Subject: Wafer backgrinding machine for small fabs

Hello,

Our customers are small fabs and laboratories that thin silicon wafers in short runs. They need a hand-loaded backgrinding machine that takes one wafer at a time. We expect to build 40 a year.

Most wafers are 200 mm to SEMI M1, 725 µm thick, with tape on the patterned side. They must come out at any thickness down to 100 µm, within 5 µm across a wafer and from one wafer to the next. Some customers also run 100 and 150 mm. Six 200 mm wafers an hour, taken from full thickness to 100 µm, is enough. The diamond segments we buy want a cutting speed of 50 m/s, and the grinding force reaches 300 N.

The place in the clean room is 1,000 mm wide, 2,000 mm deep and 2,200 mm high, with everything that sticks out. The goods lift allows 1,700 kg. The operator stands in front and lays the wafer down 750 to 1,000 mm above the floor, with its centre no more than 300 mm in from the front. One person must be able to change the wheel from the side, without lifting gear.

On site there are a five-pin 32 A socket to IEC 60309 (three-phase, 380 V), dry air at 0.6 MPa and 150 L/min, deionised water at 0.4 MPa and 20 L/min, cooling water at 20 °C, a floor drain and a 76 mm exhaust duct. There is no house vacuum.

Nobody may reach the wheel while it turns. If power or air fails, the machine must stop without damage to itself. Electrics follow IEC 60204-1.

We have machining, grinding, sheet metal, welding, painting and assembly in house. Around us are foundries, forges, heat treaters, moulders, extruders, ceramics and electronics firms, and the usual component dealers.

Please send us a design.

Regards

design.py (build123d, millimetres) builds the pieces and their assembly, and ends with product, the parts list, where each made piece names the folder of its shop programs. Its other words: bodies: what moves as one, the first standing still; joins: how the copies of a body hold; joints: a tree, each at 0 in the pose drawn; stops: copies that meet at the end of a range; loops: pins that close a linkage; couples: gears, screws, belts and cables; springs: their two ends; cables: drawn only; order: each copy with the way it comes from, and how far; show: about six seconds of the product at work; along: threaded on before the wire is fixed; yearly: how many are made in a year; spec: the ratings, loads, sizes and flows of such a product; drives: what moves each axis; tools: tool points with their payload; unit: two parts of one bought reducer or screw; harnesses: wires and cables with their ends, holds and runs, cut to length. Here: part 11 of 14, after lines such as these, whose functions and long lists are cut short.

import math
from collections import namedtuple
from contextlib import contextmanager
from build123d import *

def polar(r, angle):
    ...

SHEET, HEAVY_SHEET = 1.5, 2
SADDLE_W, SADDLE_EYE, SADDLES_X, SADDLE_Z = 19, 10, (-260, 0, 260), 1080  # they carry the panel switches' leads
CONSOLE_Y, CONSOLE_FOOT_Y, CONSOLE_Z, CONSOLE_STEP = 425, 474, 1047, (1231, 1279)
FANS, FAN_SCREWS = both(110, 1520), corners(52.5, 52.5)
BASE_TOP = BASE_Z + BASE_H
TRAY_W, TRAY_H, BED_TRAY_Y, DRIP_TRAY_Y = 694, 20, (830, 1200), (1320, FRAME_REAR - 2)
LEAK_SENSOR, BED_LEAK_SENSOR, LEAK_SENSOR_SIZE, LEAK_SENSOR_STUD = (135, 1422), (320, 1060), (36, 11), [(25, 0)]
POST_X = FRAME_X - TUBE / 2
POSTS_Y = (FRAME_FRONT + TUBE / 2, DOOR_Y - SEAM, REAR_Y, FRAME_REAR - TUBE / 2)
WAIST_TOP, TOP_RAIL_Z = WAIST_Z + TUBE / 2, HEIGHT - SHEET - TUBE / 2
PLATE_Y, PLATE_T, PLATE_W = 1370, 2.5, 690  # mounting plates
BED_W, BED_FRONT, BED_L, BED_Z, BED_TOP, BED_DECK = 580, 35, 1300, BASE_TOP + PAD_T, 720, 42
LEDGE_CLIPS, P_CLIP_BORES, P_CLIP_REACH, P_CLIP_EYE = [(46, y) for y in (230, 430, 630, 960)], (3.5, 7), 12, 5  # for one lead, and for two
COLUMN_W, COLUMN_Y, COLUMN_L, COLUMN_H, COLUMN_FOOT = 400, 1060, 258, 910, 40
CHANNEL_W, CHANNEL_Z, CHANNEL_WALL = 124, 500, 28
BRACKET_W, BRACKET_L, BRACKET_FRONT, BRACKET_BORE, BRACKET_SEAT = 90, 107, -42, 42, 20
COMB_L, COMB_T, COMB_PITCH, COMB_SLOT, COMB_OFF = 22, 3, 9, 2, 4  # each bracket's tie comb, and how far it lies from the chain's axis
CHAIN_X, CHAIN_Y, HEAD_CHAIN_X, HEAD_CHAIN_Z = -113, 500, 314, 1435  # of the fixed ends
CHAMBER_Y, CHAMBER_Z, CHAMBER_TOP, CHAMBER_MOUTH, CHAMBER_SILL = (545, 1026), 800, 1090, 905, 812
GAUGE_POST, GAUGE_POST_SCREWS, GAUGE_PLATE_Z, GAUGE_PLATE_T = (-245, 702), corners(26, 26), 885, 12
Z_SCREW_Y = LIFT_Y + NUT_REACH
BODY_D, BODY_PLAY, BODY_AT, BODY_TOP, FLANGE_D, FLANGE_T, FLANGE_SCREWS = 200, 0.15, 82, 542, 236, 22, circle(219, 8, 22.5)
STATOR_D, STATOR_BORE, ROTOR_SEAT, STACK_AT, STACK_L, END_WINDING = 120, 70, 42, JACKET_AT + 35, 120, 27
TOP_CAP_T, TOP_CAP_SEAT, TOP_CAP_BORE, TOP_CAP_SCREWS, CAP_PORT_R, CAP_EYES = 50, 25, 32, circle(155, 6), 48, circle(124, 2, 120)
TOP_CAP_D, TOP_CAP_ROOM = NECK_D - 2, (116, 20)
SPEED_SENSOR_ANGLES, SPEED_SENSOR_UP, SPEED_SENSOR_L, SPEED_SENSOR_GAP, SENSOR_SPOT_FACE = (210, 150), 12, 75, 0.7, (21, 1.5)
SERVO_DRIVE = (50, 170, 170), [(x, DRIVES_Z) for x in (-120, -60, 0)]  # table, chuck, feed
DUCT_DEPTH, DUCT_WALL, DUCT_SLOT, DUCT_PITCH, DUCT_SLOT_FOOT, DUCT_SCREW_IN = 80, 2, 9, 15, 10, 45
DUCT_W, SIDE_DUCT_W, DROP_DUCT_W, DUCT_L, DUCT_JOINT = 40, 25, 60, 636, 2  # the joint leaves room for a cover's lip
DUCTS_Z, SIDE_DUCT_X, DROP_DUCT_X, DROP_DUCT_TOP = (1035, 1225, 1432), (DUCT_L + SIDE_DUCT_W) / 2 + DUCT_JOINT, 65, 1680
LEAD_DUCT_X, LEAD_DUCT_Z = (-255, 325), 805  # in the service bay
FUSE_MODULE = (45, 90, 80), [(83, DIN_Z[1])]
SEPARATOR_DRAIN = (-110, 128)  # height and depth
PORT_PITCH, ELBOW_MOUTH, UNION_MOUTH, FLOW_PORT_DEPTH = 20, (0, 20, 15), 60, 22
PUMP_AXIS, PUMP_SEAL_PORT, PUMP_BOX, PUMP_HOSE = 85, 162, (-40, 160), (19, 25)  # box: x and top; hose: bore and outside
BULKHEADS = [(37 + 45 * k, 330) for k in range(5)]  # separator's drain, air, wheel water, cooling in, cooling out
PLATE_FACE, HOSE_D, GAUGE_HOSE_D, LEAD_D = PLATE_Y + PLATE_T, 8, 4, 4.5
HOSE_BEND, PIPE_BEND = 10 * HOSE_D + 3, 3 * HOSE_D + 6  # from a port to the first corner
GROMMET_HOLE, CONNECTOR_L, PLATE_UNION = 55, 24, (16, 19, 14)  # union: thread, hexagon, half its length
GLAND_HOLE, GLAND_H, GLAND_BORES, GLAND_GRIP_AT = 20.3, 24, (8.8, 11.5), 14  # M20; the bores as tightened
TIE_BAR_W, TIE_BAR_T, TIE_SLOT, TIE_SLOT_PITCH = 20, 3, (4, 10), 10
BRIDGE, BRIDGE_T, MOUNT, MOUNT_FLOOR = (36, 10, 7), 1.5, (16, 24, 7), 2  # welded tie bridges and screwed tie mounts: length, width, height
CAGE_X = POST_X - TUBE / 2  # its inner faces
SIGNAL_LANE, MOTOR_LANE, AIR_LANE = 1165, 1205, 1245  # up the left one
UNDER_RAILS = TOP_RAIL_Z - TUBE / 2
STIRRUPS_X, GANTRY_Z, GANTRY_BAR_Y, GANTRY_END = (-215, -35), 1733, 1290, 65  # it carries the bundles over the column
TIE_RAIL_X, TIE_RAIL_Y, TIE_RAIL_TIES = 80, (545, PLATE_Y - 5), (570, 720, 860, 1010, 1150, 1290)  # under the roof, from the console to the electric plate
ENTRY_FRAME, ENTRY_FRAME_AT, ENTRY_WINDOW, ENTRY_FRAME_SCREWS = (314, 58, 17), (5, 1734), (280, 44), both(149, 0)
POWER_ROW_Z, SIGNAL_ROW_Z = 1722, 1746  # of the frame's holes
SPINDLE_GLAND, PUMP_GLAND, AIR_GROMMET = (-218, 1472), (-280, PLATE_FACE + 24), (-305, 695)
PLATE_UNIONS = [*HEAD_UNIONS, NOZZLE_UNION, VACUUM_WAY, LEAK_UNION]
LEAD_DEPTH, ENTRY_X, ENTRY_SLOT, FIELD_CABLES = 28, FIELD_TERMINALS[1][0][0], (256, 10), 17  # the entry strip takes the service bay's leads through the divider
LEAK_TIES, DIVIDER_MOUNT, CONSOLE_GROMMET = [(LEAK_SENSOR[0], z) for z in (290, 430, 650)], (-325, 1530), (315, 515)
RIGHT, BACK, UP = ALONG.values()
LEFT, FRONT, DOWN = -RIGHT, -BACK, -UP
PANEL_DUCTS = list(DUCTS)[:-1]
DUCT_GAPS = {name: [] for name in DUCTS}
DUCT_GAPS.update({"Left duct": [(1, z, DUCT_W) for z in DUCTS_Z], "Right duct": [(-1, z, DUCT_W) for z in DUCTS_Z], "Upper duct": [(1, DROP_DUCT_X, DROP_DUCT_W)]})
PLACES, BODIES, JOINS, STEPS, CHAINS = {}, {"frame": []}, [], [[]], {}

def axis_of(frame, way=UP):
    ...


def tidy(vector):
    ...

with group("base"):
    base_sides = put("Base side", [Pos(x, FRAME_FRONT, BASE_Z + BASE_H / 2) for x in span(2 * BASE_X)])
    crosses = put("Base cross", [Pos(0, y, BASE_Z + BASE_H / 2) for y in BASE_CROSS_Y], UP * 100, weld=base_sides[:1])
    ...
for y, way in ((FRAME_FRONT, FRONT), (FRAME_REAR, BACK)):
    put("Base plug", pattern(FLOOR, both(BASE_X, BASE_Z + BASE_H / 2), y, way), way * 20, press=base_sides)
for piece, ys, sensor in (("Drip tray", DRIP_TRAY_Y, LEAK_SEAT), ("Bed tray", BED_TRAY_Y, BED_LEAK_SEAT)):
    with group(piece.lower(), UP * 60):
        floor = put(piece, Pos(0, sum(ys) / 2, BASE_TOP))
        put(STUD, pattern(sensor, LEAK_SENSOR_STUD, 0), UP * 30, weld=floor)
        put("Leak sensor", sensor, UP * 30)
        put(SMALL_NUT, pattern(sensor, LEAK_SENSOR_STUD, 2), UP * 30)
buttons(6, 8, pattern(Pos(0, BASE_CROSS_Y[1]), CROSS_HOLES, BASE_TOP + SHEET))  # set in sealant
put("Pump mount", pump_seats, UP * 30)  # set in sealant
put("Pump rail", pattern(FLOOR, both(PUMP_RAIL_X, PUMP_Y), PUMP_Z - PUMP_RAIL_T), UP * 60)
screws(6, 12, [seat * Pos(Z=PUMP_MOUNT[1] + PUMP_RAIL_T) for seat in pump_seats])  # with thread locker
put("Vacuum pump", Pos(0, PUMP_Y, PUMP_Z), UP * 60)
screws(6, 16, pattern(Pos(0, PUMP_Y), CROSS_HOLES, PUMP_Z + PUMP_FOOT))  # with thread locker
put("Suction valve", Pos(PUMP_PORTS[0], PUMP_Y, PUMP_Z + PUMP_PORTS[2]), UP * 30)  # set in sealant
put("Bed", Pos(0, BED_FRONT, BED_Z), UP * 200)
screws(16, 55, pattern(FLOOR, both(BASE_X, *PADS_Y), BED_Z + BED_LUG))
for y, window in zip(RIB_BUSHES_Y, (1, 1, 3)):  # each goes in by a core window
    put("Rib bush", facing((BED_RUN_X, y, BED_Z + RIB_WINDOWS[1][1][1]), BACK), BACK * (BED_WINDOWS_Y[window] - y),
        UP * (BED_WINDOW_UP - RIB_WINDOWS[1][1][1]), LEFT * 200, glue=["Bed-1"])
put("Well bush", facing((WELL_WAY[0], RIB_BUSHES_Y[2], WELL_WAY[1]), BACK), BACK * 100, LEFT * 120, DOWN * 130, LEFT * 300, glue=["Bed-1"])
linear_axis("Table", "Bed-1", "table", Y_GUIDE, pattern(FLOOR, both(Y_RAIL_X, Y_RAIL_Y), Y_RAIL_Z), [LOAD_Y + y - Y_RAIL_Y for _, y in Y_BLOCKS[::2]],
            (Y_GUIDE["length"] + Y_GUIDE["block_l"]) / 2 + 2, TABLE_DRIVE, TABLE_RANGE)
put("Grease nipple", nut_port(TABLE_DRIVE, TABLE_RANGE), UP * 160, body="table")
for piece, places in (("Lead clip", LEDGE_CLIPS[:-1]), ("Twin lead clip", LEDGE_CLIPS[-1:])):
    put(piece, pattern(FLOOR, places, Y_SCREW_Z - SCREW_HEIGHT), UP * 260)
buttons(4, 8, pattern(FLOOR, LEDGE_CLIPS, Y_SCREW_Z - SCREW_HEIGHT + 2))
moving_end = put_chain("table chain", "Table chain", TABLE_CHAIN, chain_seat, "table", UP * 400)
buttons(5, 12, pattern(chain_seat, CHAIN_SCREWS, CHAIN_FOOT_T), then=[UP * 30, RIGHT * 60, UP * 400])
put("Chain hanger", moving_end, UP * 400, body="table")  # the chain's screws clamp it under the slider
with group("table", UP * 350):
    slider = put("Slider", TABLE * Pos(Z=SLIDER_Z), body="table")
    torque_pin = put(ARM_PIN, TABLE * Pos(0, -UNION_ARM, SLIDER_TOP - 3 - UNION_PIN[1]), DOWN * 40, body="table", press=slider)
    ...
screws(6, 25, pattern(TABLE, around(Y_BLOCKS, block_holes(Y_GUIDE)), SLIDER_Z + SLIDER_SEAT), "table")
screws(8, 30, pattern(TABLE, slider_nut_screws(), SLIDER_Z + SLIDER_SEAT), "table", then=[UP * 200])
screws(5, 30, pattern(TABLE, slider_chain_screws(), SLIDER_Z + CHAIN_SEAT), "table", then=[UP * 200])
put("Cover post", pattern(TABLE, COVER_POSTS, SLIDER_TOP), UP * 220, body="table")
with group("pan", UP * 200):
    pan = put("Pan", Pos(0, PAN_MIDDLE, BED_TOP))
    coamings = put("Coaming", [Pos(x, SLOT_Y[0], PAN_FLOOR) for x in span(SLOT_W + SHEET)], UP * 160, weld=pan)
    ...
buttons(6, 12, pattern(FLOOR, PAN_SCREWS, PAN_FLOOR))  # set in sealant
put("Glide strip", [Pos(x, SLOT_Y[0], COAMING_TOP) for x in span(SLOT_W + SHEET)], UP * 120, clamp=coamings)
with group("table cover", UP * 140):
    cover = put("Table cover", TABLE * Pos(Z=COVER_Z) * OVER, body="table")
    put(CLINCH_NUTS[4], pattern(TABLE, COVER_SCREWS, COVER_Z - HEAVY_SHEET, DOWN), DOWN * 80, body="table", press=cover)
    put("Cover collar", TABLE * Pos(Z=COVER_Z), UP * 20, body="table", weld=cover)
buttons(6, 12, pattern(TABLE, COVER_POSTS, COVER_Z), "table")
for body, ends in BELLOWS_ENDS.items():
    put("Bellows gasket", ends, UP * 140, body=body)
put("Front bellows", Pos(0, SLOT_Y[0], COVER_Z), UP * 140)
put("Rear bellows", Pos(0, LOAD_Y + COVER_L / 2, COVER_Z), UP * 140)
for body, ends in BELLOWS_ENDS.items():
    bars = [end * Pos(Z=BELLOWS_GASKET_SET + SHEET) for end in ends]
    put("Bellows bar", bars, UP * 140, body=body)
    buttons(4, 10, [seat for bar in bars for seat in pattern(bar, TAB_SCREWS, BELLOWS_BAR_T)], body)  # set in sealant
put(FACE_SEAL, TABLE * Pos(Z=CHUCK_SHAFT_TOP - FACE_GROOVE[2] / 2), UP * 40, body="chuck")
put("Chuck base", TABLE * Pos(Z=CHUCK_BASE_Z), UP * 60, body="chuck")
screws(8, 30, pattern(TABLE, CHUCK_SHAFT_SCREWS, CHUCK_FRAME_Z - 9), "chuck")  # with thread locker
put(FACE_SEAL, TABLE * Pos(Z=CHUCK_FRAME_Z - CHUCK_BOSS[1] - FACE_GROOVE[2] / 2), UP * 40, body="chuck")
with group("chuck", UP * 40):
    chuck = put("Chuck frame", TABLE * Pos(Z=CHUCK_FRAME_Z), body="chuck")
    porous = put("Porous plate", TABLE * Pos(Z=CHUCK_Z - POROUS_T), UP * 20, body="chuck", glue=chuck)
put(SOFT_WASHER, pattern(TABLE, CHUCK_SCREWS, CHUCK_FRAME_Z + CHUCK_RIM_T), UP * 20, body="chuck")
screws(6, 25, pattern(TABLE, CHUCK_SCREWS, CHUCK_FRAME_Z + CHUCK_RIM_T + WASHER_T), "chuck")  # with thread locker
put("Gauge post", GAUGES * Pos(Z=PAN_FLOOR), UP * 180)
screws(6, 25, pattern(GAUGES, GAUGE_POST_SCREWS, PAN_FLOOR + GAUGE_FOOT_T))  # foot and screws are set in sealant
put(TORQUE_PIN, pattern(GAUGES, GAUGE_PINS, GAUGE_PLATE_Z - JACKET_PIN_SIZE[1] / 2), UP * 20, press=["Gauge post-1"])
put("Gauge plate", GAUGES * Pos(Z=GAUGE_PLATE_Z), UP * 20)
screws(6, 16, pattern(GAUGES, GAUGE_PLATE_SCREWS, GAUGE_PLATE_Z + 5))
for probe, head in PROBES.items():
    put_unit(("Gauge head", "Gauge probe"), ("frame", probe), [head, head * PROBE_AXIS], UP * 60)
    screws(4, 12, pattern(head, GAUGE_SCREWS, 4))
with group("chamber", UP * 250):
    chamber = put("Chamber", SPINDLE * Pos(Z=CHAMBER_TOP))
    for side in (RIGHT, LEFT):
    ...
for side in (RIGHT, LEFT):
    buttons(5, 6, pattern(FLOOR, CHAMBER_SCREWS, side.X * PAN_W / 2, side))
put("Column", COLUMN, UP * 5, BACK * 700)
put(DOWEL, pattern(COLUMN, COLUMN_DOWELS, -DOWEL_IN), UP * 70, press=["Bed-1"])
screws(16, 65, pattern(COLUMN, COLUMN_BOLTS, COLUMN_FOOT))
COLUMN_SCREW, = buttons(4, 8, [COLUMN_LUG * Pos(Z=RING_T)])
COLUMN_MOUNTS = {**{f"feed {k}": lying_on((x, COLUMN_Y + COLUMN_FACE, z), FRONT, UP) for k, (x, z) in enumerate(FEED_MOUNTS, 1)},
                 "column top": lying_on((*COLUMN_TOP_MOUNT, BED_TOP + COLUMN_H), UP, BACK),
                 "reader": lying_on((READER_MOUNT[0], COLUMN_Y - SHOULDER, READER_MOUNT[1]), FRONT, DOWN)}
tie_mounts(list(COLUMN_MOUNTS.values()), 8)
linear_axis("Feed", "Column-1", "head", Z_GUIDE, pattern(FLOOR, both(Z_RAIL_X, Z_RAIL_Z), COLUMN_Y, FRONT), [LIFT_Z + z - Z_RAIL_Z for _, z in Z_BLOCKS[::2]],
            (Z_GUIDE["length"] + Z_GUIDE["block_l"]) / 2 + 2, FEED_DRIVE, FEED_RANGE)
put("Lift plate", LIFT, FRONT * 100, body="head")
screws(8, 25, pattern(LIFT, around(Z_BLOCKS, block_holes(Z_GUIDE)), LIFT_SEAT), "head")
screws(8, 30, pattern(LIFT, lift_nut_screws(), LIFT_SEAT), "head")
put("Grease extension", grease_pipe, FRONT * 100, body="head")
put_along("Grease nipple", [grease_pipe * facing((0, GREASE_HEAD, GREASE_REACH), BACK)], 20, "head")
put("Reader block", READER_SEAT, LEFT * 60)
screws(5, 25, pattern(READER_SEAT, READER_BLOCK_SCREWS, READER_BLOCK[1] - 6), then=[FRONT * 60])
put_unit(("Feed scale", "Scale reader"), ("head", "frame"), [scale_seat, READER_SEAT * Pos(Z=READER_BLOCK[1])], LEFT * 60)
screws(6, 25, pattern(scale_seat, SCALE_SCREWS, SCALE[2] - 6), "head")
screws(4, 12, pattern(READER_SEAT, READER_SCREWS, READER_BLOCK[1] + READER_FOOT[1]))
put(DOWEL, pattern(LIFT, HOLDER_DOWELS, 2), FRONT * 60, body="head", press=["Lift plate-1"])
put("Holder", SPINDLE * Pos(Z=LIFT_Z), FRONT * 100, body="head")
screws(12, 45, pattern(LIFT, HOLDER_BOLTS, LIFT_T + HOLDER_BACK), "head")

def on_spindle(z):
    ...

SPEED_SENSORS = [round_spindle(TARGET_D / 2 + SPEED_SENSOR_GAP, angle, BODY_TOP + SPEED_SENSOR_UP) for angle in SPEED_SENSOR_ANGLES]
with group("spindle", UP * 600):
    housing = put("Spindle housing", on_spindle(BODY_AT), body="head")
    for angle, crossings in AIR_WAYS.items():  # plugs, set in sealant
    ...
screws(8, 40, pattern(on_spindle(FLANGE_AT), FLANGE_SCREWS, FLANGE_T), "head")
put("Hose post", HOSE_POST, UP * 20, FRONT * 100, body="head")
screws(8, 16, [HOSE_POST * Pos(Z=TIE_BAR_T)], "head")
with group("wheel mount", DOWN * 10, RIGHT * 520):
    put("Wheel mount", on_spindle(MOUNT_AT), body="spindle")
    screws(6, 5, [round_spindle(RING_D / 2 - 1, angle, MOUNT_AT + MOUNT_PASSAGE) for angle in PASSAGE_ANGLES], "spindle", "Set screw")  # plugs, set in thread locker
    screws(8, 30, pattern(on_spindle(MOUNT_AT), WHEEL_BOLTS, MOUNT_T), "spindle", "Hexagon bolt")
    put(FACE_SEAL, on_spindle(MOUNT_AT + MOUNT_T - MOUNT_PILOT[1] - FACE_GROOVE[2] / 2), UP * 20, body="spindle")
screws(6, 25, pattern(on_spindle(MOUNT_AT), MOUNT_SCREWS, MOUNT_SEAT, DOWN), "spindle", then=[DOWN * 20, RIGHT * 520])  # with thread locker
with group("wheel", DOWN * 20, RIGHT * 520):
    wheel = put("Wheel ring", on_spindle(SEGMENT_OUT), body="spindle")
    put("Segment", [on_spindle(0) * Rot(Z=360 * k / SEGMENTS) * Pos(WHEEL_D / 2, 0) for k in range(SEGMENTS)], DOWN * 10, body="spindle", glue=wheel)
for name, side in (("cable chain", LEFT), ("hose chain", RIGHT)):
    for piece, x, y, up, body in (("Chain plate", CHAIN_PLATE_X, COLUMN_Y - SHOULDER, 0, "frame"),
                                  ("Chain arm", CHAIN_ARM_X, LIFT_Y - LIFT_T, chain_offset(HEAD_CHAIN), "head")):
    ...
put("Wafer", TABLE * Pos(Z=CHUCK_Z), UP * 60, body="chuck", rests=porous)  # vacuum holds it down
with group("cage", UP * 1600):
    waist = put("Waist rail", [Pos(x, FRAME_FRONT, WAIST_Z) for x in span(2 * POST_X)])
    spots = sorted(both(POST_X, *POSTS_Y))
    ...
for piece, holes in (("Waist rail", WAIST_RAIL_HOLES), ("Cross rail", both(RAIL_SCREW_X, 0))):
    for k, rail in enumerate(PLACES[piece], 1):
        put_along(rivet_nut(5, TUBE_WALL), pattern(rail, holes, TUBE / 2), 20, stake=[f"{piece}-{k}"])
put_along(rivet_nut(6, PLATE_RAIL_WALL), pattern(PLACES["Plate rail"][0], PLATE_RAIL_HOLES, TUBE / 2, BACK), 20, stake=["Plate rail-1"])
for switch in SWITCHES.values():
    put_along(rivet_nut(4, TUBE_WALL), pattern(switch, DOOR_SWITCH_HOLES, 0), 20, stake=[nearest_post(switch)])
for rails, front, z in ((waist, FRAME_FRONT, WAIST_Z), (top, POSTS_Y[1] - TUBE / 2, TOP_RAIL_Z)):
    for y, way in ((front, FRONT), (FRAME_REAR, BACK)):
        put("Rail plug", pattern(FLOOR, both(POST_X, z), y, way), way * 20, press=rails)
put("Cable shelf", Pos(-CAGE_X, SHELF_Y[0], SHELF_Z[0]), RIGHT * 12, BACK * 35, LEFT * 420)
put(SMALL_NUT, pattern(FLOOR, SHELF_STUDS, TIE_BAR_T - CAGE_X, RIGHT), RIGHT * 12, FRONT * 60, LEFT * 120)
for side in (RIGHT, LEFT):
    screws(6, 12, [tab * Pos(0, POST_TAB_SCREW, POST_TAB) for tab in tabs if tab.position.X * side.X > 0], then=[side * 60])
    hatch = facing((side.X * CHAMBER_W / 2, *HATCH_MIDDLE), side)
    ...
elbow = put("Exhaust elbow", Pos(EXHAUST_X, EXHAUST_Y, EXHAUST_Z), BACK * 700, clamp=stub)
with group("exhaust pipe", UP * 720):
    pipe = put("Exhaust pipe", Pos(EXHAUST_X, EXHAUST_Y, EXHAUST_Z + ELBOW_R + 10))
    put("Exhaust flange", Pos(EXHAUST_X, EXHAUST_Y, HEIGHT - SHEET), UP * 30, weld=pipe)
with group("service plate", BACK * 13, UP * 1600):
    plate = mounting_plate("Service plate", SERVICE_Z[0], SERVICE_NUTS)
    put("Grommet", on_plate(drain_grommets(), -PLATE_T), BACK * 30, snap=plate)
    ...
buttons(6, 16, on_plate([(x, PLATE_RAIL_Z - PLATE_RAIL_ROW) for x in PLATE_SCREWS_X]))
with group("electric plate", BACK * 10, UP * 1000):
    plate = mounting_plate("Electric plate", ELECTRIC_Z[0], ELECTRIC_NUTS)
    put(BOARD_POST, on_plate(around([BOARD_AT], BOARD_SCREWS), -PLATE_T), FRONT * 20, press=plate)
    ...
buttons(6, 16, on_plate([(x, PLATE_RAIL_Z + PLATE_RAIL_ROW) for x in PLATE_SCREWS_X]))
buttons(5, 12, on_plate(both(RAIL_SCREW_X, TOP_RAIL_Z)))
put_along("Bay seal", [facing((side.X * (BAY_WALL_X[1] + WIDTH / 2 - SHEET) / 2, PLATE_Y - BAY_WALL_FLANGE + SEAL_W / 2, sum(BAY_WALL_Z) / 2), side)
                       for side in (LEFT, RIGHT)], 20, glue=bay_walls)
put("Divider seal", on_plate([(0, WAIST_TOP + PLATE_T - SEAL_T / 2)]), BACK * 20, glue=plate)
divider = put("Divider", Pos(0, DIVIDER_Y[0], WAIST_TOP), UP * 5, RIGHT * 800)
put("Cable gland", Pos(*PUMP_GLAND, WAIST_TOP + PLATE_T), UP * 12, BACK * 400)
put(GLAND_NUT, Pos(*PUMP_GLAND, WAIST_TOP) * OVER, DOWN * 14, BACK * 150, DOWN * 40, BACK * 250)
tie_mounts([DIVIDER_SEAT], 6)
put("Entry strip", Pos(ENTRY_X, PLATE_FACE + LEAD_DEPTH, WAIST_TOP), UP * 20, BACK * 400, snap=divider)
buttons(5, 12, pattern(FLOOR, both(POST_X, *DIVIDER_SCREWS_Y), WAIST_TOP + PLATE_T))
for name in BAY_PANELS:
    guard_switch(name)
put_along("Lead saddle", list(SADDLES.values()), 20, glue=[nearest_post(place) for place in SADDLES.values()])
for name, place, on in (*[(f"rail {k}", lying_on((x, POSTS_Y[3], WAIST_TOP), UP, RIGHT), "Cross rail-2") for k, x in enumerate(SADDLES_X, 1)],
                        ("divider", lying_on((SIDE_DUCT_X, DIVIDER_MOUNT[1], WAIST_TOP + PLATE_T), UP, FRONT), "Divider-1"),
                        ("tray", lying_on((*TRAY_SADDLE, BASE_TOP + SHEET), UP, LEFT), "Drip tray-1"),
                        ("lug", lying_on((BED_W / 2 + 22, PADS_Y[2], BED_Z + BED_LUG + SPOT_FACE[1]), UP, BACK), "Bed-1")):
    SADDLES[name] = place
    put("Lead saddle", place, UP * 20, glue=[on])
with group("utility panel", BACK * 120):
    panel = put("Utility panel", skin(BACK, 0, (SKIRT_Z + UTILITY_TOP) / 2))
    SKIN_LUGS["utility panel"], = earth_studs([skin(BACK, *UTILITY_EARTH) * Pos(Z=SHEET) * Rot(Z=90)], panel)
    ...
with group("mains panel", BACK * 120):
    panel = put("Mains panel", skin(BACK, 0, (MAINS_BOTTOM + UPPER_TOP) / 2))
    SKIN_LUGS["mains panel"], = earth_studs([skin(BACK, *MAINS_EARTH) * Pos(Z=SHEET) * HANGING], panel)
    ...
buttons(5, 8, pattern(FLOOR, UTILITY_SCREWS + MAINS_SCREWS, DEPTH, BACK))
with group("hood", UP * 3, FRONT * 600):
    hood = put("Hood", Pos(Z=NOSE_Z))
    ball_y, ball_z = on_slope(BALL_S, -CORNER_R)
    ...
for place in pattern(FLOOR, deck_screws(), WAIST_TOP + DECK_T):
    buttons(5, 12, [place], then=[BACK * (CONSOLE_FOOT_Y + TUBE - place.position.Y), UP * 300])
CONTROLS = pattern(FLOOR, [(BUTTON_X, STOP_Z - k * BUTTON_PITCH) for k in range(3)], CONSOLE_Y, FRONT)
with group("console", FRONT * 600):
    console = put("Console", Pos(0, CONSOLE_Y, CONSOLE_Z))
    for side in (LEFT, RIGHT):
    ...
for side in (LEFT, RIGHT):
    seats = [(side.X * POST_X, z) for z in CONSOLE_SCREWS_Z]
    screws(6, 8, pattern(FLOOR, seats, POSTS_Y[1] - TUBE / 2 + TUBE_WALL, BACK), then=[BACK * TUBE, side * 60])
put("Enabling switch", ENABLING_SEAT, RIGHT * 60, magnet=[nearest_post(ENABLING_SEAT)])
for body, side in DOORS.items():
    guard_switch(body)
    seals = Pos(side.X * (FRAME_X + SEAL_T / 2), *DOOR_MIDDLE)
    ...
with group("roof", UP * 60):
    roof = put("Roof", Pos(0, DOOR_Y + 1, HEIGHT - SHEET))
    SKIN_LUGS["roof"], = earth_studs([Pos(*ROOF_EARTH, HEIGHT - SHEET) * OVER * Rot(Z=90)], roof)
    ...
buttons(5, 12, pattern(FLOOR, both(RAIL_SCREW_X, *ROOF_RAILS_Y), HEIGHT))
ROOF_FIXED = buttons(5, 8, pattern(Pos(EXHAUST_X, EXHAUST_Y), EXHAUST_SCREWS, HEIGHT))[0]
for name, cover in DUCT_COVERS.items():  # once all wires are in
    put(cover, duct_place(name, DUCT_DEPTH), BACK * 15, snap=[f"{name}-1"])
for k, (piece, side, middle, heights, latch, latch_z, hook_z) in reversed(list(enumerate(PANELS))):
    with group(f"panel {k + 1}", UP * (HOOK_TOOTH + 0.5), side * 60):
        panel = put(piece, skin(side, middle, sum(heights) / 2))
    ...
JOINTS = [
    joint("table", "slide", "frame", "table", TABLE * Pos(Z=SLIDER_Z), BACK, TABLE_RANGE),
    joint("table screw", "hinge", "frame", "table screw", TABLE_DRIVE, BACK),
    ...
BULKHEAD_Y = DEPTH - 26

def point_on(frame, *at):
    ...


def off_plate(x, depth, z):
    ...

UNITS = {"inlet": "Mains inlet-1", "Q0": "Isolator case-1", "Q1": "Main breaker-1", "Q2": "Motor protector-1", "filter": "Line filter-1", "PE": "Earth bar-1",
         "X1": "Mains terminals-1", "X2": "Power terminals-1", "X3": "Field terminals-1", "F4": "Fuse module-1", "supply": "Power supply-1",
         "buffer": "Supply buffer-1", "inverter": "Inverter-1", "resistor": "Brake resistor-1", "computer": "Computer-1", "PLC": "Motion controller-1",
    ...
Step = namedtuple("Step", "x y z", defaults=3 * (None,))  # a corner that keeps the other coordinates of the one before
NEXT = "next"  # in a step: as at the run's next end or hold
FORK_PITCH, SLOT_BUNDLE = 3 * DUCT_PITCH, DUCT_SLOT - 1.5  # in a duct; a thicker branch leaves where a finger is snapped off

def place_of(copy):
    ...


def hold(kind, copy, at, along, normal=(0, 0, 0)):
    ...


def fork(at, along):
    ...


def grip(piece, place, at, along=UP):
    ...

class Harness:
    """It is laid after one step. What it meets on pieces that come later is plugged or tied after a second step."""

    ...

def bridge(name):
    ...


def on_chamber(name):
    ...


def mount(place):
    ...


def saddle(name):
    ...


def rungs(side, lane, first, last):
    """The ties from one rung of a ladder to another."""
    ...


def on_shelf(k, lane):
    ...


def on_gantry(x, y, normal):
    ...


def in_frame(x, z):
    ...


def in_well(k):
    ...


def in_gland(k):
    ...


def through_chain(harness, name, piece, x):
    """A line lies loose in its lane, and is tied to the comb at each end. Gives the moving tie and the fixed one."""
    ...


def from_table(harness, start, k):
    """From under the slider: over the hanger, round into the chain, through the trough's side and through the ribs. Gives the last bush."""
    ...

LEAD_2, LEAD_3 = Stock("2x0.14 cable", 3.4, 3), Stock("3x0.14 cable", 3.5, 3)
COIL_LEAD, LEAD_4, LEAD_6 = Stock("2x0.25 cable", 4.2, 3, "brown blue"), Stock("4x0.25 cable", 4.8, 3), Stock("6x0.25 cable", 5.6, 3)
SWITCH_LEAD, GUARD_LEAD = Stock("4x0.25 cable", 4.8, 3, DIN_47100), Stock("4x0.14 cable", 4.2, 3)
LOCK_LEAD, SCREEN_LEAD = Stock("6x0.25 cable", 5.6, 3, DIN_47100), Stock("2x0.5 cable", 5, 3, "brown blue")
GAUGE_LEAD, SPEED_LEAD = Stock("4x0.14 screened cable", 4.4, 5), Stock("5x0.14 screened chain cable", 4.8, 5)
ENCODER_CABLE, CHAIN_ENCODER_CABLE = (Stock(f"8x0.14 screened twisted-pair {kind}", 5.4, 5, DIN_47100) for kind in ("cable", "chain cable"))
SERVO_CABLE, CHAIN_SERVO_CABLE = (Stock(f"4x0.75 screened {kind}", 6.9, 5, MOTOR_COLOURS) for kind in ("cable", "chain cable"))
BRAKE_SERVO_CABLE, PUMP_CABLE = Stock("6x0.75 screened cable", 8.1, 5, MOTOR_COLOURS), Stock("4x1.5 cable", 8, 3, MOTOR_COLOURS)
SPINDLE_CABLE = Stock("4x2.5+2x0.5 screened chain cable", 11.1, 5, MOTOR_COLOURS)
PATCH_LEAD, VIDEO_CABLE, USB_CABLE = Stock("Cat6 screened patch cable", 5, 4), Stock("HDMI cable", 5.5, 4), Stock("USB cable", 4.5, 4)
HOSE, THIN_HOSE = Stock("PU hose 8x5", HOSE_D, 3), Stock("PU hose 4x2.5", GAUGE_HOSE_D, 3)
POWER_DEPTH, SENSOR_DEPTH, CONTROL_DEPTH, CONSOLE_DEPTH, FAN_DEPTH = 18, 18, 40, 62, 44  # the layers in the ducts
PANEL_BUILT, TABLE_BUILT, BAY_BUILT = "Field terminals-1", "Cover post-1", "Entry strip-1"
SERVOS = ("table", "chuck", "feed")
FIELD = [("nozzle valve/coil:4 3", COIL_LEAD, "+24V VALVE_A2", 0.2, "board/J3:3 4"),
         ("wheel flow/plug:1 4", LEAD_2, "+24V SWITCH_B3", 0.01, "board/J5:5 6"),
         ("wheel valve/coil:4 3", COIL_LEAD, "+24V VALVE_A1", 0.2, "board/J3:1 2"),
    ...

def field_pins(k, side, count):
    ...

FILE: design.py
def control():
    harness, safe = Harness("Control", PANEL_BUILT), "{0}_STO1 {0}_STO2 {0}_SS1 {0}_SLS"
    drives = [f"{axis} drive/control" for axis in reversed(SERVOS)]
    for nets, a, b, mm2, amps in (
            ("+24V_PSU 0V", "supply:+ -", "buffer:IN+ IN-", 2.5, 8), ("+24V_F3 0V", "F3:1 3", "F4:IN+ IN-", 2.5, 8),
            *[("+24V_1 0V", a, f"{b}:1 2", 0.75, round(0.35 * (4 - k), 2))
              for k, (a, b) in enumerate(zip(["F4:1+ 1-", *[f"{drive}:1 2" for drive in drives]], [*drives, "inverter/control"]))],
            ("+24V_2 0V", "F4:2+ 2-", "computer/supply:1 2", 0.75, 1.9), ("+24V_3 0V", "F4:3+ 3-", "relay:A1 A2", 0.75, 0.9),
            ("+24V_4 0V", "F4:4+ 4-", "PLC:L+ M", 0.75, 1.1), ("+24V_8>SUPPLY 0V>GND", "F4:8+ 8-", "board/J1:2 1", 0.75, 1.2),
            ("+24V_9 0V", "F4:9+ 9-", "amplifier/supply:1 2", 0.75, 0.3),
            *[(safe.format("SERVO"), a, f"{b}:3 4 5 6", 0.5, 0.05) for a, b in zip(["relay:Q4 Q5 Q6 Q7", *[f"{drive}:3 4 5 6" for drive in drives]], drives)],
            (safe.format("SPINDLE"), "relay:Q8 Q9 Q10 Q11", "inverter/control:3 4 5 6", 0.5, 0.02),
            ("K1_COIL 0V", "relay:Q2 M2", "K1:A1 A2", 0.5, 0.2), ("K2_COIL 0V", "relay:Q3 M3", "K2:A1 A2", 0.5, 0.2), ("K3_COIL 0V", "PLC:Q13 N9", "K3:A1 A2", 0.5, 0.2),
            ("MIRROR_T", "relay:T13", "K1:21", 0.5, 0.01), ("MIRROR_K1", "K1:22", "K2:21", 0.5, 0.01), ("MIRROR_K2", "K2:22", "relay:I13", 0.5, 0.01),
            ("MAINS_T MAINS_OK", "buffer:13 14", "relay:T18 I18", 0.5, 0.01), ("GUARDS_SHUT SET_UP", "relay:X1 X2", "PLC:I10 I11", 0.5, 0.01),
            (" ".join(f"VALVE_A{k}_IN" for k in range(1, 7)) + " 0V>GND", "PLC:Q5 Q6 Q7 Q8 Q9 Q10 N7", "board/J2:11 9 7 5 3 1 12", 0.5, 0.01),
            ("VALVE_B1_IN VALVE_B2_IN " + " ".join(f"SWITCH_B{k}_OUT" for k in range(3, 7)) + " 0V>GND",
             "PLC:Q11 Q12 I6 I7 I8 I9 N8", "board/J4:11 9 7 5 3 1 12", 0.5, 0.01)):
        harness.wire(nets, a, b, mm2, amps)
    for k, (_, _, nets, amps, onward) in enumerate(FIELD, 1):
        pins = [f"{address.split(':')[0]}:{pin}" for address in onward.split(", ") for pin in address.split(":")[1].split()]
        for n, (net, pin) in enumerate(zip(nets.split(), pins), 1):
            harness.wire(net, pin, f"X3:{k}a{n}", 0.5, amps)
    harness.cable(PATCH_LEAD, "computer/network", "PLC/network")
    harness.cable(PATCH_LEAD, "amplifier/data", "PLC/gauges")
    harness.in_ducts(CONTROL_DEPTH, RIGHT)
    units = ["PLC", *[f"{axis} drive" for axis in reversed(SERVOS)], "inverter"]
    for k, (a, b) in enumerate(zip(units, units[1:]), 1):  # the drives' bus, from face to face
        harness = Harness(f"Bus {k}", PANEL_BUILT)
        harness.cable(PATCH_LEAD, f"{a}/bus out", f"{b}/bus in")
        harness.run(f"{a}/bus out", Step(y=PLATE_FACE + SERVO_DRIVE[0][2] + 55), Step(x=NEXT, z=NEXT), f"{b}/bus in")


def service_bay():
    """Each cable goes up to the lead duct, along it, and through its own membrane in the divider to its terminals."""
    harness, z, forks = Harness("Service bay", BAY_BUILT), LEAD_DUCT_Z, {}

    def station(x):
        return forks.setdefault(x, fork(off_plate(x, LEAD_DEPTH, z), RIGHT))

    def rise(way, slot, toward):
        x = toward * FORK_PITCH * math.ceil((toward * slot + 70) / FORK_PITCH)
        harness.run(*way, Step(x=slot, z=z - DUCT_W / 2 - 8), Step(z=z), Step(x=slot + toward * 50, y=NEXT), station(x), ducted=True)

    for k, (unit, stock, nets, amps, _) in enumerate(FIELD, 1):
        end = field_pins(k, "b", len(nets.split()))
        harness.cable(stock, unit, end, nets, amps)
        x, toward = ENTRY_X + DUCT_PITCH * (k - (FIELD_CABLES + 1) / 2), 1 if k <= 5 else -1
        harness.run(station(toward * FORK_PITCH * math.ceil((toward * x + 22) / FORK_PITCH)), Step(x=x),
                    hold("by", "Entry strip-1", off_plate(x, LEAD_DEPTH, WAIST_TOP + PLATE_T / 2), UP), ducted=True)
        harness.run(harness.runs[-1][2], end, dressed=True)
    for unit, slot, toward, turn in (("nozzle valve/coil", 285, -1, 750), ("wheel valve/coil", 240, -1, 750), ("seal valve/coil", 210, -1, 750),
                                     ("rinse valve/coil", 165, 1, 750), ("wheel flow/plug", 270, -1, 761), ("cooling flow/plug", 225, -1, 750),
                                     ("vacuum switch/plug", 15, 1, 750)):
        rise([unit, Step(z=turn)], slot, toward)
    rise(["separator/plug", Step(z=685), Step(x=135, z=700)], 135, 1)
    rise(["vacuum valve/coil", Step(x=180)], 180, 1)
    low, middle, high = [hold("tie", "Service plate-1", off_plate(x, 0, height), UP, BACK) for x, height in LEAK_TIES]
    floor = BASE_TOP + SHEET + SADDLE_EYE
    harness.run("bay leak/lead", Step(x=NEXT, y=NEXT), low, dressed=True)
    harness.run("bed leak/lead", Step(y=BED_TRAY_Y[1] - 70), Step(x=NEXT, y=BED_TRAY_Y[1] - 10, z=NEXT), saddle("lug"), Step(y=PLATE_Y - 22), Step(z=floor),
                Step(y=NEXT), saddle("tray"), Step(x=LEAK_SENSOR[0] + 40), Step(x=NEXT, y=NEXT, z=floor + 35), low, middle, dressed=True)
    harness.run("cooling valve/coil", Step(z=340), Step(x=NEXT, y=NEXT), middle, dressed=True)
    harness.run(middle, Step(z=460), off_plate(148, 45, 500), Step(z=580), Step(x=NEXT, y=NEXT, z=630), high, dressed=True)
    rise([high, Step(z=700), off_plate(150, 16, 750)], 150, 1)
    mouth = station(LEAD_DUCT_X[0] + DUCT_PITCH)
    harness.run("valves/valves", Step(x=-333), Step(y=NEXT, z=NEXT), mouth, dressed=True, radius=26)
    for way in (("valves/shutter", Step(x=-339), Step(y=NEXT, z=NEXT)),
                ("dump/channel 1", Step(z=670), Step(x=-328, z=700), Step(y=NEXT, z=NEXT)),
                ("dump/channel 2", Step(z=670), off_plate(-284, 40, 700), Step(z=760), Step(y=NEXT, z=NEXT)),
                ("air switch/plug", Step(z=689), Step(x=-250), off_plate(-278, 52, 689), Step(z=760), Step(y=NEXT, z=NEXT))):
        harness.run(*way, mouth, dressed=True)
    harness.run(*[forks[x] for x in sorted(forks)], ducted=True)


def pump_cable():
    """Its first bow lets the pump move on its mounts."""
    harness = Harness("Pump", BAY_BUILT)
    harness.cable(PUMP_CABLE, "pump/box:U V W PE", "X1:3b 4b 5b 6b", "U_PUMP V_PUMP W_PUMP PE", (1.2, 1.2, 1.2, 0))
    harness.run("pump/box", Step(y=1620), Step(x=-250, z=400), Step(x=NEXT, y=NEXT, z=480), bridge("pump 1"))
    harness.run(bridge("pump 1"), Step(z=740), Step(x=NEXT, y=1600, z=NEXT), bridge("pump 2"), Step(y=1500), Step(x=NEXT, y=NEXT), in_gland(2), "X1:3b", radius=31)


def servo_power(harness, axis, stock, amps):
    """Gives the hole in the entry frame."""
    brake = stock == BRAKE_SERVO_CABLE
    harness.cable(stock, f"{axis} motor/power:1 2 3 6" + " 4 5" * brake, f"{axis} drive/motor:1 2 3 4" + " 5 6" * brake,
                  "U_{0} V_{0} W_{0} PE".format(axis.upper()) + " BRAKE_COIL+ BRAKE_COIL-" * brake, (amps, amps, amps, 0, 0.5, 0.5))
    return down_to(harness, f"{axis} drive/motor", POWER_ROW_Z)


def servo_encoder(harness, axis, stock, start=None, end="encoder"):
    """Supply and its sense pair, data and clock; the screen lies on the shell of each plug."""
    nets = " ".join(f"{axis}_{end}_{net}".upper() for net in "0V_SENSE 5V_SENSE DATA+ DATA- 0V CLOCK- CLOCK+ 5V".split())
    pins = "1 2 3 4 5 6 7 8"
    harness.cable(stock, f"{start or axis + ' motor/encoder'}:{pins}", f"{axis} drive/{end}:{pins if start else '10 12 5 13 2 15 8 4'}", nets, 0.1)
    return down_to(harness, f"{axis} drive/{end}", SIGNAL_ROW_Z)


def down_to(harness, end, z):
    """From a hole of the entry frame, down into a plug on a unit's top."""
    entry = in_frame(min(harness.tip(harness.pins(end)[0][0]).X, ENTRY_FRAME_AT[0] + ENTRY_WINDOW[0] / 2 - 7), z)
    harness.run(entry, Step(x=NEXT, y=NEXT), end)
    return entry


def over_bar(harness, entry, normal):
    """Gives the tie on the gantry's bar from which a line goes on to its hole in the entry frame."""
    bar = on_gantry(entry.at[0], GANTRY_BAR_Y, normal)
    harness.run(bar, entry)
    return bar


def motor_cables():
    """Those of table and chuck leave the bed on the shelf, and rise beside the column; they lie 40 from the signals."""
    harness = Harness("Table and chuck motors", TABLE_BUILT, BAY_BUILT)
    entries = [servo_power(harness, "table", SERVO_CABLE, 2.8), servo_power(harness, "chuck", CHAIN_SERVO_CABLE, 4.8)]
    shelf, top = [on_shelf(k, MOTOR_LANE) for k in range(3)], on_gantry(STIRRUPS_X[0], MOTOR_LANE, DOWN)
    harness.run("table motor/power", in_well(0), Step(y=1130), Step(y=NEXT, z=NEXT), *shelf)
    harness.run(from_table(harness, "chuck motor/power", 0), Step(y=1110), Step(y=NEXT, z=NEXT), shelf[-1])
    harness.run(shelf[-1], Step(x=NEXT), *rungs(LEFT, MOTOR_LANE, 0, 8), Step(z=NEXT), top)
    for entry in entries:
        harness.run(top, Step(x=NEXT), over_bar(harness, entry, DOWN))
    harness = Harness("Feed motor", BAY_BUILT)
    harness.run("feed motor/power", over_bar(harness, servo_power(harness, "feed", BRAKE_SERVO_CABLE, 4.8), DOWN))
    harness = Harness("Feed encoder", BAY_BUILT)
    harness.run("feed motor/encoder", Step(y=MOTOR_LANE - 5), Step(y=GANTRY_BAR_Y - 35, z=NEXT), over_bar(harness, servo_encoder(harness, "feed", ENCODER_CABLE), UP))


def spindle_cables():
    """The stator's leads end in the socket on the cap. The cable's screen ends in the gland, under the inverter."""
    nets, power_pins = "U_SPINDLE V_SPINDLE W_SPINDLE PE PTC+ PTC-".split(), "1 4 3 2 A B".split()
    harness = Harness("Stator", "Top cap-1")
    winding, ceiling = STACK_AT + STACK_L + END_WINDING, BODY_TOP + TOP_CAP_ROOM[1]
    loop = [point_on(on_spindle(z), *polar(CAP_PORT_R + 2, angle), 0)
            for angle, z in ((250, winding), (262, winding + 5), (285, winding + 4), (310, winding + 4), (310, ceiling - 4))]
    harness.end("stator", UNITS["stator"], "lead", loop[0], (Vector(loop[1]) - Vector(loop[0])).normalized(), pitch=2, row=tidy(BACK))
    harness.end("socket", UNITS["spindle"], "solder", point_on(place_of(UNITS["spindle"]), 0, 0, -9), DOWN, pitch=2)
    for part, mm2, amps, colour in ((slice(3), 2.5, 12, "black"), (slice(4, 6), 0.5, 0.01, "white")):
        harness.wire(" ".join(nets[part]), *[f"{end}:{' '.join(power_pins[part])}" for end in ("stator", "socket")], mm2, amps, colour, "PTFE")
    # Their spare length, by which the socket is fitted to them, is folded along the cap's wall, clear of the toothed ring.
    harness.run("stator", *loop[1:], Step(x=NEXT, y=NEXT), "socket", dressed=True, radius=10)
    harness = Harness("Spindle motor", BAY_BUILT)
    gland = harness.end("screen", "Screen gland-1", "strip", off_plate(SPINDLE_GLAND[0], GLAND_H, SPINDLE_GLAND[1]), FRONT)
    harness.ends[gland].words["along"] = harness.ends[gland].words.pop("out")
    harness.cable(SPINDLE_CABLE, "spindle/power:1 4 3 2 5 6", "screen:1 2 3 4 5 6", " ".join(nets), (12, 12, 12, 0, 0.01, 0.01))
    harness.wire(" ".join(nets[:4]), "screen:1 2 3 4", "inverter:U V W MPE", 2.5, 12)
    harness.wire(" ".join(nets[4:]), "screen:5 6", "inverter:T1 T2", 0.5, 0.01, "white")
    moving, fixed = through_chain(harness, "cable chain", "Head chain", -HEAD_CHAIN_X - COMB_PITCH)
    harness.run("spindle/power", Step(x=-170), Step(x=NEXT, y=NEXT), moving)
    harness.run(fixed, Step(z=1550), Step(x=-250, y=1170), Step(x=NEXT, y=1260, z=NEXT), gland)
    for end in ("inverter:U", "inverter:T1"):
        harness.run(gland, Step(y=PLATE_FACE + 85), Step(x=NEXT, y=NEXT, z=SPINDLE_GLAND[1] - 6), end, dressed=True)


def limit_cable(harness, name, k):
    harness.cable(LEAD_3, f"{name} limit/lead:1 3 4", f"PLC:P{k} N{k} I{k}", f"+24V_SENSORS 0V {name.upper()}_LIMIT", 0.02)


def drop_in(entry, depth, layer, station):
    """From the entry frame down the drop duct, in which it sinks to its layer, into the upper duct."""
    return "Upper duct", [entry, Step(y=PLATE_FACE + depth), Step(z=DROP_DUCT_TOP - 60), Step(y=PLATE_FACE + layer, z=DUCTS_Z[2] + 70), Step(z=NEXT)], station

def feedback():
    """Encoders, scale, gauges, speed sensors and the table's limits share the signal lane."""
    harness = Harness("Feedback", TABLE_BUILT, BAY_BUILT)
    entries = [servo_encoder(harness, "table", ENCODER_CABLE), servo_encoder(harness, "chuck", CHAIN_ENCODER_CABLE),
               servo_encoder(harness, "feed", ENCODER_CABLE, "reader/lead", "scale"), in_frame(DROP_DUCT_X - 20, SIGNAL_ROW_Z)]
    for k, name in enumerate(("front", "rear"), 1):
        limit_cable(harness, name, k)
        harness.cable(GAUGE_LEAD, f"gauge {k}/lead:1 2 3 4", f"amplifier/gauge {k}:1 2 3 4", f"GAUGE_{k}_EXC+ GAUGE_{k}_SIG+ GAUGE_{k}_EXC- GAUGE_{k}_SIG-", 0.01)
        harness.cable(SPEED_LEAD, f"speed {k}/plug:1 3 4 2 5", f"relay:P{k} N{k} A{k}e B{k}e S{k}", f"+24V_SPEED_{k} 0V SPEED_{k}_A SPEED_{k}_B SPEED_{k}_SCREEN", 0.03)
    clips = [grip(piece, place, (-P_CLIP_REACH, 0, P_CLIP_EYE), BACK) for piece in ("Lead clip", "Twin lead clip") for place in PLACES[piece]]
    harness.run("front limit/lead", Step(x=NEXT, z=NEXT), *clips, dressed=True)
    harness.run("rear limit/lead", Step(x=NEXT, z=NEXT), Step(y=LEDGE_CLIPS[2][1] + 80), clips[-1], dressed=True)
    shelf, lane = [on_shelf(k, SIGNAL_LANE) for k in range(3)], rungs(LEFT, SIGNAL_LANE, 0, 8)
    tops = [on_gantry(x, SIGNAL_LANE, UP) for x in STIRRUPS_X]
    harness.run("table motor/encoder", in_well(1))
    harness.run(clips[-1], in_well(1), Step(y=1080), Step(x=-15, y=NEXT, z=NEXT), *shelf)
    harness.run(from_table(harness, "chuck motor/encoder", 1), Step(y=1080), Step(y=NEXT, z=NEXT), shelf[-1])
    harness.run(shelf[-1], Step(x=NEXT), *lane, Step(z=NEXT), tops[0], cover="ties")
    for k in (1, 2):
        harness.run(f"gauge {k}/lead", in_gland(0))
    harness.run(in_gland(0), Step(z=CHAMBER_TOP + 62), Step(y=GAUGE_POST[1] + 62), Step(y=GAUGE_POST[1] + 90, z=NEXT), on_chamber("gauges 1"), on_chamber("gauges 2"),
                Step(y=1080), Step(x=-290, y=NEXT, z=1140), Step(x=NEXT, z=1175), lane[5])
    harness.run("reader/lead", mount(COLUMN_MOUNTS["reader"]), Step(z=1165), Step(x=-250), Step(x=NEXT, y=NEXT), lane[5])
    moving, fixed = through_chain(harness, "cable chain", "Head chain", -HEAD_CHAIN_X + COMB_PITCH)
    for k, sensor in enumerate(SPEED_SENSORS, 1):
        harness.run(f"speed {k}/plug", point_on(sensor, 0, 0, SPEED_SENSOR_L + 70), Step(x=NEXT, y=NEXT, z=1565), moving)
    harness.run(fixed, Step(z=1530), Step(x=NEXT, y=NEXT, z=1585), lane[8])
    branch = fork((entries[1].at[0] - 45, SIGNAL_LANE, GANTRY_Z + 11), RIGHT)
    harness.run(tops[0], branch, tops[1])
    for start, entry in zip((tops[0], branch, tops[1], tops[1]), entries):
        harness.run(start, Step(x=NEXT), over_bar(harness, entry, UP))
    lower, upper = [fork(off_plate(x, SENSOR_DEPTH, z), RIGHT) for x, z in ((285, DUCTS_Z[1]), (4 * FORK_PITCH, DUCTS_Z[2]))]
    for k in (1, 2):
        harness.run(f"amplifier/gauge {k}", Step(x=150), Step(z=NEXT), Step(x=220, y=NEXT), lower, ducted=True)
    harness.run(lower, Step(x=SIDE_DUCT_X), Step(z=NEXT), upper, ducted=True, radius=28)
    DUCT_GAPS["Middle duct"].append((-1, 155, 20))
    harness.in_ducts(SENSOR_DEPTH, RIGHT, drop_in(entries[3], 52, SENSOR_DEPTH, 90), PANEL_DUCTS[2:3])


def feed_limits():
    """Out of the column's channel, up its face beside the rail, and back over its top."""
    harness, entry = Harness("Feed limits", BAY_BUILT), in_frame(DROP_DUCT_X - 3, POWER_ROW_Z)
    mounts = [mount(COLUMN_MOUNTS[name]) for name in ("feed 1", "feed 2", "column top")]
    for k, name in enumerate(("lower", "upper")):
        limit_cable(harness, name, k + 3)
        harness.run(f"{name} limit/lead", Step(x=BRACKET_W / 2 - 8), Step(x=CHANNEL_W / 2 - 8, y=Z_SCREW_Y + 25), Step(y=NEXT),
                    Step(x=NEXT, z=mounts[k].at[2] - 45), mounts[k], dressed=True)
    harness.run(*mounts[:2], Step(z=BED_TOP + COLUMN_H + 20), Step(x=NEXT, y=1150, z=NEXT), mounts[2], Step(y=1280), Step(x=NEXT, y=1335, z=NEXT), entry, dressed=True)
    harness.in_ducts(SENSOR_DEPTH + 11, RIGHT, drop_in(entry, 36, SENSOR_DEPTH + 11, 180), PANEL_DUCTS[2:3])


def console_cables():
    """Up the console posts, along the front roof rail, and back under the tie rail."""
    harness, entry = Harness("Console", ROOF_FIXED), in_frame(TIE_RAIL_X, ENTRY_FRAME_AT[1])
    for stock, a, k, name in ((SWITCH_LEAD, "stop:11 12 21 22", 1, "STOP"), (GUARD_LEAD, "left door/upper:1 2 3 4", 3, "LEFT_DOOR"),
                              (GUARD_LEAD, "right door/upper:1 2 3 4", 5, "RIGHT_DOOR"), (SWITCH_LEAD, "key:13 14 21 22", 9, "KEY"),
                              (SWITCH_LEAD, "grip/lead:1 2 3 4", 11, "ENABLE")):
        harness.cable(stock, a, f"relay:T{k} I{k} T{k + 1} I{k + 1}", f"{name}_1_T {name}_1 {name}_2_T {name}_2", 0.01)
    harness.cable(LOCK_LEAD, "lock/plug:1 2 3 4 7 8", "relay:T7 I7 T8 I8 Q1 M1", "LID_1_T LID_1 LID_2_T LID_2 UNLOCK 0V", (0.01, 0.01, 0.01, 0.01, 0.25, 0.25))
    harness.cable(SWITCH_LEAD, "start:13 14 X1 X2", "PLC:P5 I5 Q1 N5", "+24V_SENSORS START START_LAMP 0V", 0.02)
    harness.cable(LEAD_4, "light/plug:1 2 4 3", "PLC:Q2 Q3 Q4 N6", "RED YELLOW GREEN 0V", 0.1)
    harness.cable(SCREEN_LEAD, "screen/supply:1 2", "F4:5+ 5-", "+24V_5 0V", 0.8)
    harness.cable(VIDEO_CABLE, "screen/video", "computer/video")
    harness.cable(USB_CABLE, "screen/touch", "computer/touch", amps=0.1)
    rail = [hold("tie", "Tie rail-1", (TIE_RAIL_X, y, UNDER_RAILS - TIE_BAR_T), BACK, DOWN) for y in TIE_RAIL_TIES]
    post = [bridge(f"console post {k}") for k in (1, 2)]
    breakouts = [fork((CAGE_X - BRIDGE[2] - 7, POSTS_Y[1], control.position.Z + 55), UP) for control in CONTROLS[:0:-1]]
    harness.run("lock/plug", Step(x=265), Step(y=CONSOLE_FOOT_Y + 10), Step(x=NEXT, y=NEXT), grip("Console grommet", PLACES["Console grommet"][0], UP * SHEET / 2),
                post[0], *breakouts, post[1], Step(z=1670),
                Step(x=310, y=NEXT, z=NEXT), bridge("right rail"), Step(x=NEXT), rail[1], dressed=True)
    for end, breakout in zip(("key:13", "start:13", "stop:11"), [*breakouts, post[1]]):
        harness.run(end, Step(y=POSTS_Y[1] - 25), Step(x=NEXT, y=NEXT, z=breakout.at[2] - 28), breakout, dressed=True)
    # The grip's cord is coiled, and stretches to 1.5 m; its coils are drawn straight
    harness.run("grip/lead", Step(z=CHAMBER_TOP + 25), Step(x=CAGE_X - 45), Step(z=1200), Step(x=NEXT, y=NEXT, z=1260), post[0])
    harness.run("right door/upper", Step(z=1497), Step(x=CAGE_X - 14, y=POSTS_Y[1] + 26, z=1520), Step(x=NEXT, y=NEXT, z=1555), post[1], dressed=True)
    harness.run("left door/upper", Step(z=1497), Step(x=14 - CAGE_X, y=POSTS_Y[1] + 26, z=1520), Step(x=NEXT, y=NEXT, z=1560), bridge("left post"), Step(z=1670),
                Step(x=-310, y=NEXT, z=NEXT), bridge("left rail"), Step(x=NEXT), rail[1], dressed=True)
    for socket_name in ("video", "touch", "supply"):
        harness.run(f"screen/{socket_name}", bridge("screen"))
    harness.run(bridge("screen"), Step(z=NEXT), *rail, cover="ties")
    harness.run("light/plug", Step(z=1722), Step(x=NEXT, y=960), Step(y=985, z=NEXT), rail[3], dressed=True)
    for onward in (entry, down_to(harness, "computer/video", SIGNAL_ROW_Z), down_to(harness, "computer/touch", SIGNAL_ROW_Z)):
        harness.run(rail[-1], onward)
    foot = fork(off_plate(TIE_RAIL_X, CONSOLE_DEPTH, DUCTS_Z[2] + DUCT_W), UP)
    harness.run(entry, Step(y=NEXT), foot, ducted=True)
    for end in harness.without_run():  # in the upper duct each cable goes its own way
        x = harness.tip(end).X
        harness.run(foot, *[Step(z=DUCTS_Z[2]), Step(x=NEXT, y=NEXT)] * (x > TIE_RAIL_X), end, dressed=True)
        DUCT_GAPS["Upper duct"].append((-1, x, DUCT_PITCH))


def fans():
    harness = Harness("Fans", ROOF_FIXED)
    top, foot = [fork(off_plate(DROP_DUCT_X + 20, FAN_DEPTH, z), UP) for z in (DROP_DUCT_TOP - 5, DUCTS_Z[2] + DUCT_W / 2)]
    for k in (1, 2):
        harness.cable(COIL_LEAD, f"fan {k}/plug:1 2", f"F4:{k + 5}+ {k + 5}-", f"+24V_{k + 5} 0V", 0.2)
        harness.run(f"fan {k}/plug", Step(y=FANS[0][1] + 95), Step(x=NEXT, z=NEXT), saddle(f"fan {k}"), Step(y=PLATE_FACE + 45 + 10 * k),
                    Step(x=TIE_RAIL_X + 22, y=NEXT, z=1780), Step(z=1715), top, dressed=True)
        harness.run(foot, f"F4:{k + 5}+", dressed=True)
    harness.run(top, foot, ducted=True)
    DUCT_GAPS["Upper duct"].append((-1, FUSE_MODULE[1][0][0], 30))


def panel_switches():
    """Both contacts of each are in series: from the left panel's along the rear rail to the rear one, over to the right one, and on to the safety relay."""
    def between(name, a, b, pins="1 2 3 4"):
        harness = Harness(f"{name.capitalize()} panel switch", ROOF_FIXED)
        harness.cable(GUARD_LEAD, f"{a}:1 2 3 4", f"{b}:{pins}", " ".join(f"{name.upper()}_PANEL_{net}" for net in ("1_T", "1", "2_T", "2")), 0.01)
        return harness

    between("left", "left panel/lower", "rear panel/lower").run(
        "left panel/lower", saddle("left panel"), Step(z=WAIST_TOP + 25), Step(x=-310, y=NEXT, z=NEXT), *[saddle(f"rail {k}") for k in (1, 2, 3)], Step(x=NEXT),
        saddle("rear panel"), "rear panel/lower", dressed=True)
    between("rear", "rear panel/upper", "right panel/upper").run("rear panel/upper", Step(z=1495), Step(x=CAGE_X - 22, y=POSTS_Y[3] + 12, z=1540),
                                                                Step(x=POST_X, y=POSTS_Y[3] - 45), Step(x=NEXT, y=NEXT, z=1500), "right panel/upper")
    harness = between("right", "right panel/lower", "relay", "T14 I14 T15 I15")
    harness.run("right panel/lower", saddle("right panel"), Step(z=WAIST_TOP + 25), Step(x=NEXT, y=1580, z=NEXT), saddle("divider"), dressed=True)
    harness.in_ducts(CONSOLE_DEPTH, RIGHT, ("Middle duct", [saddle("divider"), Step(y=NEXT), Step(z=NEXT)], 270), PANEL_DUCTS[1:2])


def fitted_hose(name, after, start, end):
    """Each end is a copy, and the place and the way out of its push-in fitting."""
    harness = Harness(name, after)
    harness.cable(HOSE, *[harness.end(side, copy, "fitting", at, out) for side, (copy, at, out) in (("start", start), ("end", end))])
    return harness


def mouth(copy, at, out):
    return copy, point_on(place_of(copy), at), axis_of(place_of(copy), out)


def to_union(name, after, start, union):
    return fitted_hose(name, after, start, mouth(f"Plate union-{PLATE_UNIONS.index(union) + 1}", DOWN * PLATE_UNION[2], DOWN))


def service_hoses():
    """The seal water's is soft, so that the pump's mounts work."""
    (x, z), (up, depth) = BULKHEADS[0], SEPARATOR_DRAIN
    harness = fitted_hose("Seal water", BAY_BUILT, mouth("Elbow fitting-6", ELBOW_MOUTH, BACK), mouth(UNITS["pump"], (PUMP_SEAL_PORT, 0, PUMP_AXIS), RIGHT))
    harness.run("start", Step(y=PLATE_FACE + 85), Step(x=PUMP_SEAL_PORT + HOSE_BEND, y=NEXT, z=NEXT), "end")
    harness = fitted_hose("Separator drain", "@utility panel", mouth(UNITS["separator"], (0, up, depth), UP), ("Bulkhead fitting-1", (x, BULKHEAD_Y, z), FRONT))
    harness.run("start", Step(y=PLATE_FACE + depth + 70), Step(x=NEXT, y=BULKHEAD_Y - 45, z=NEXT), "end")
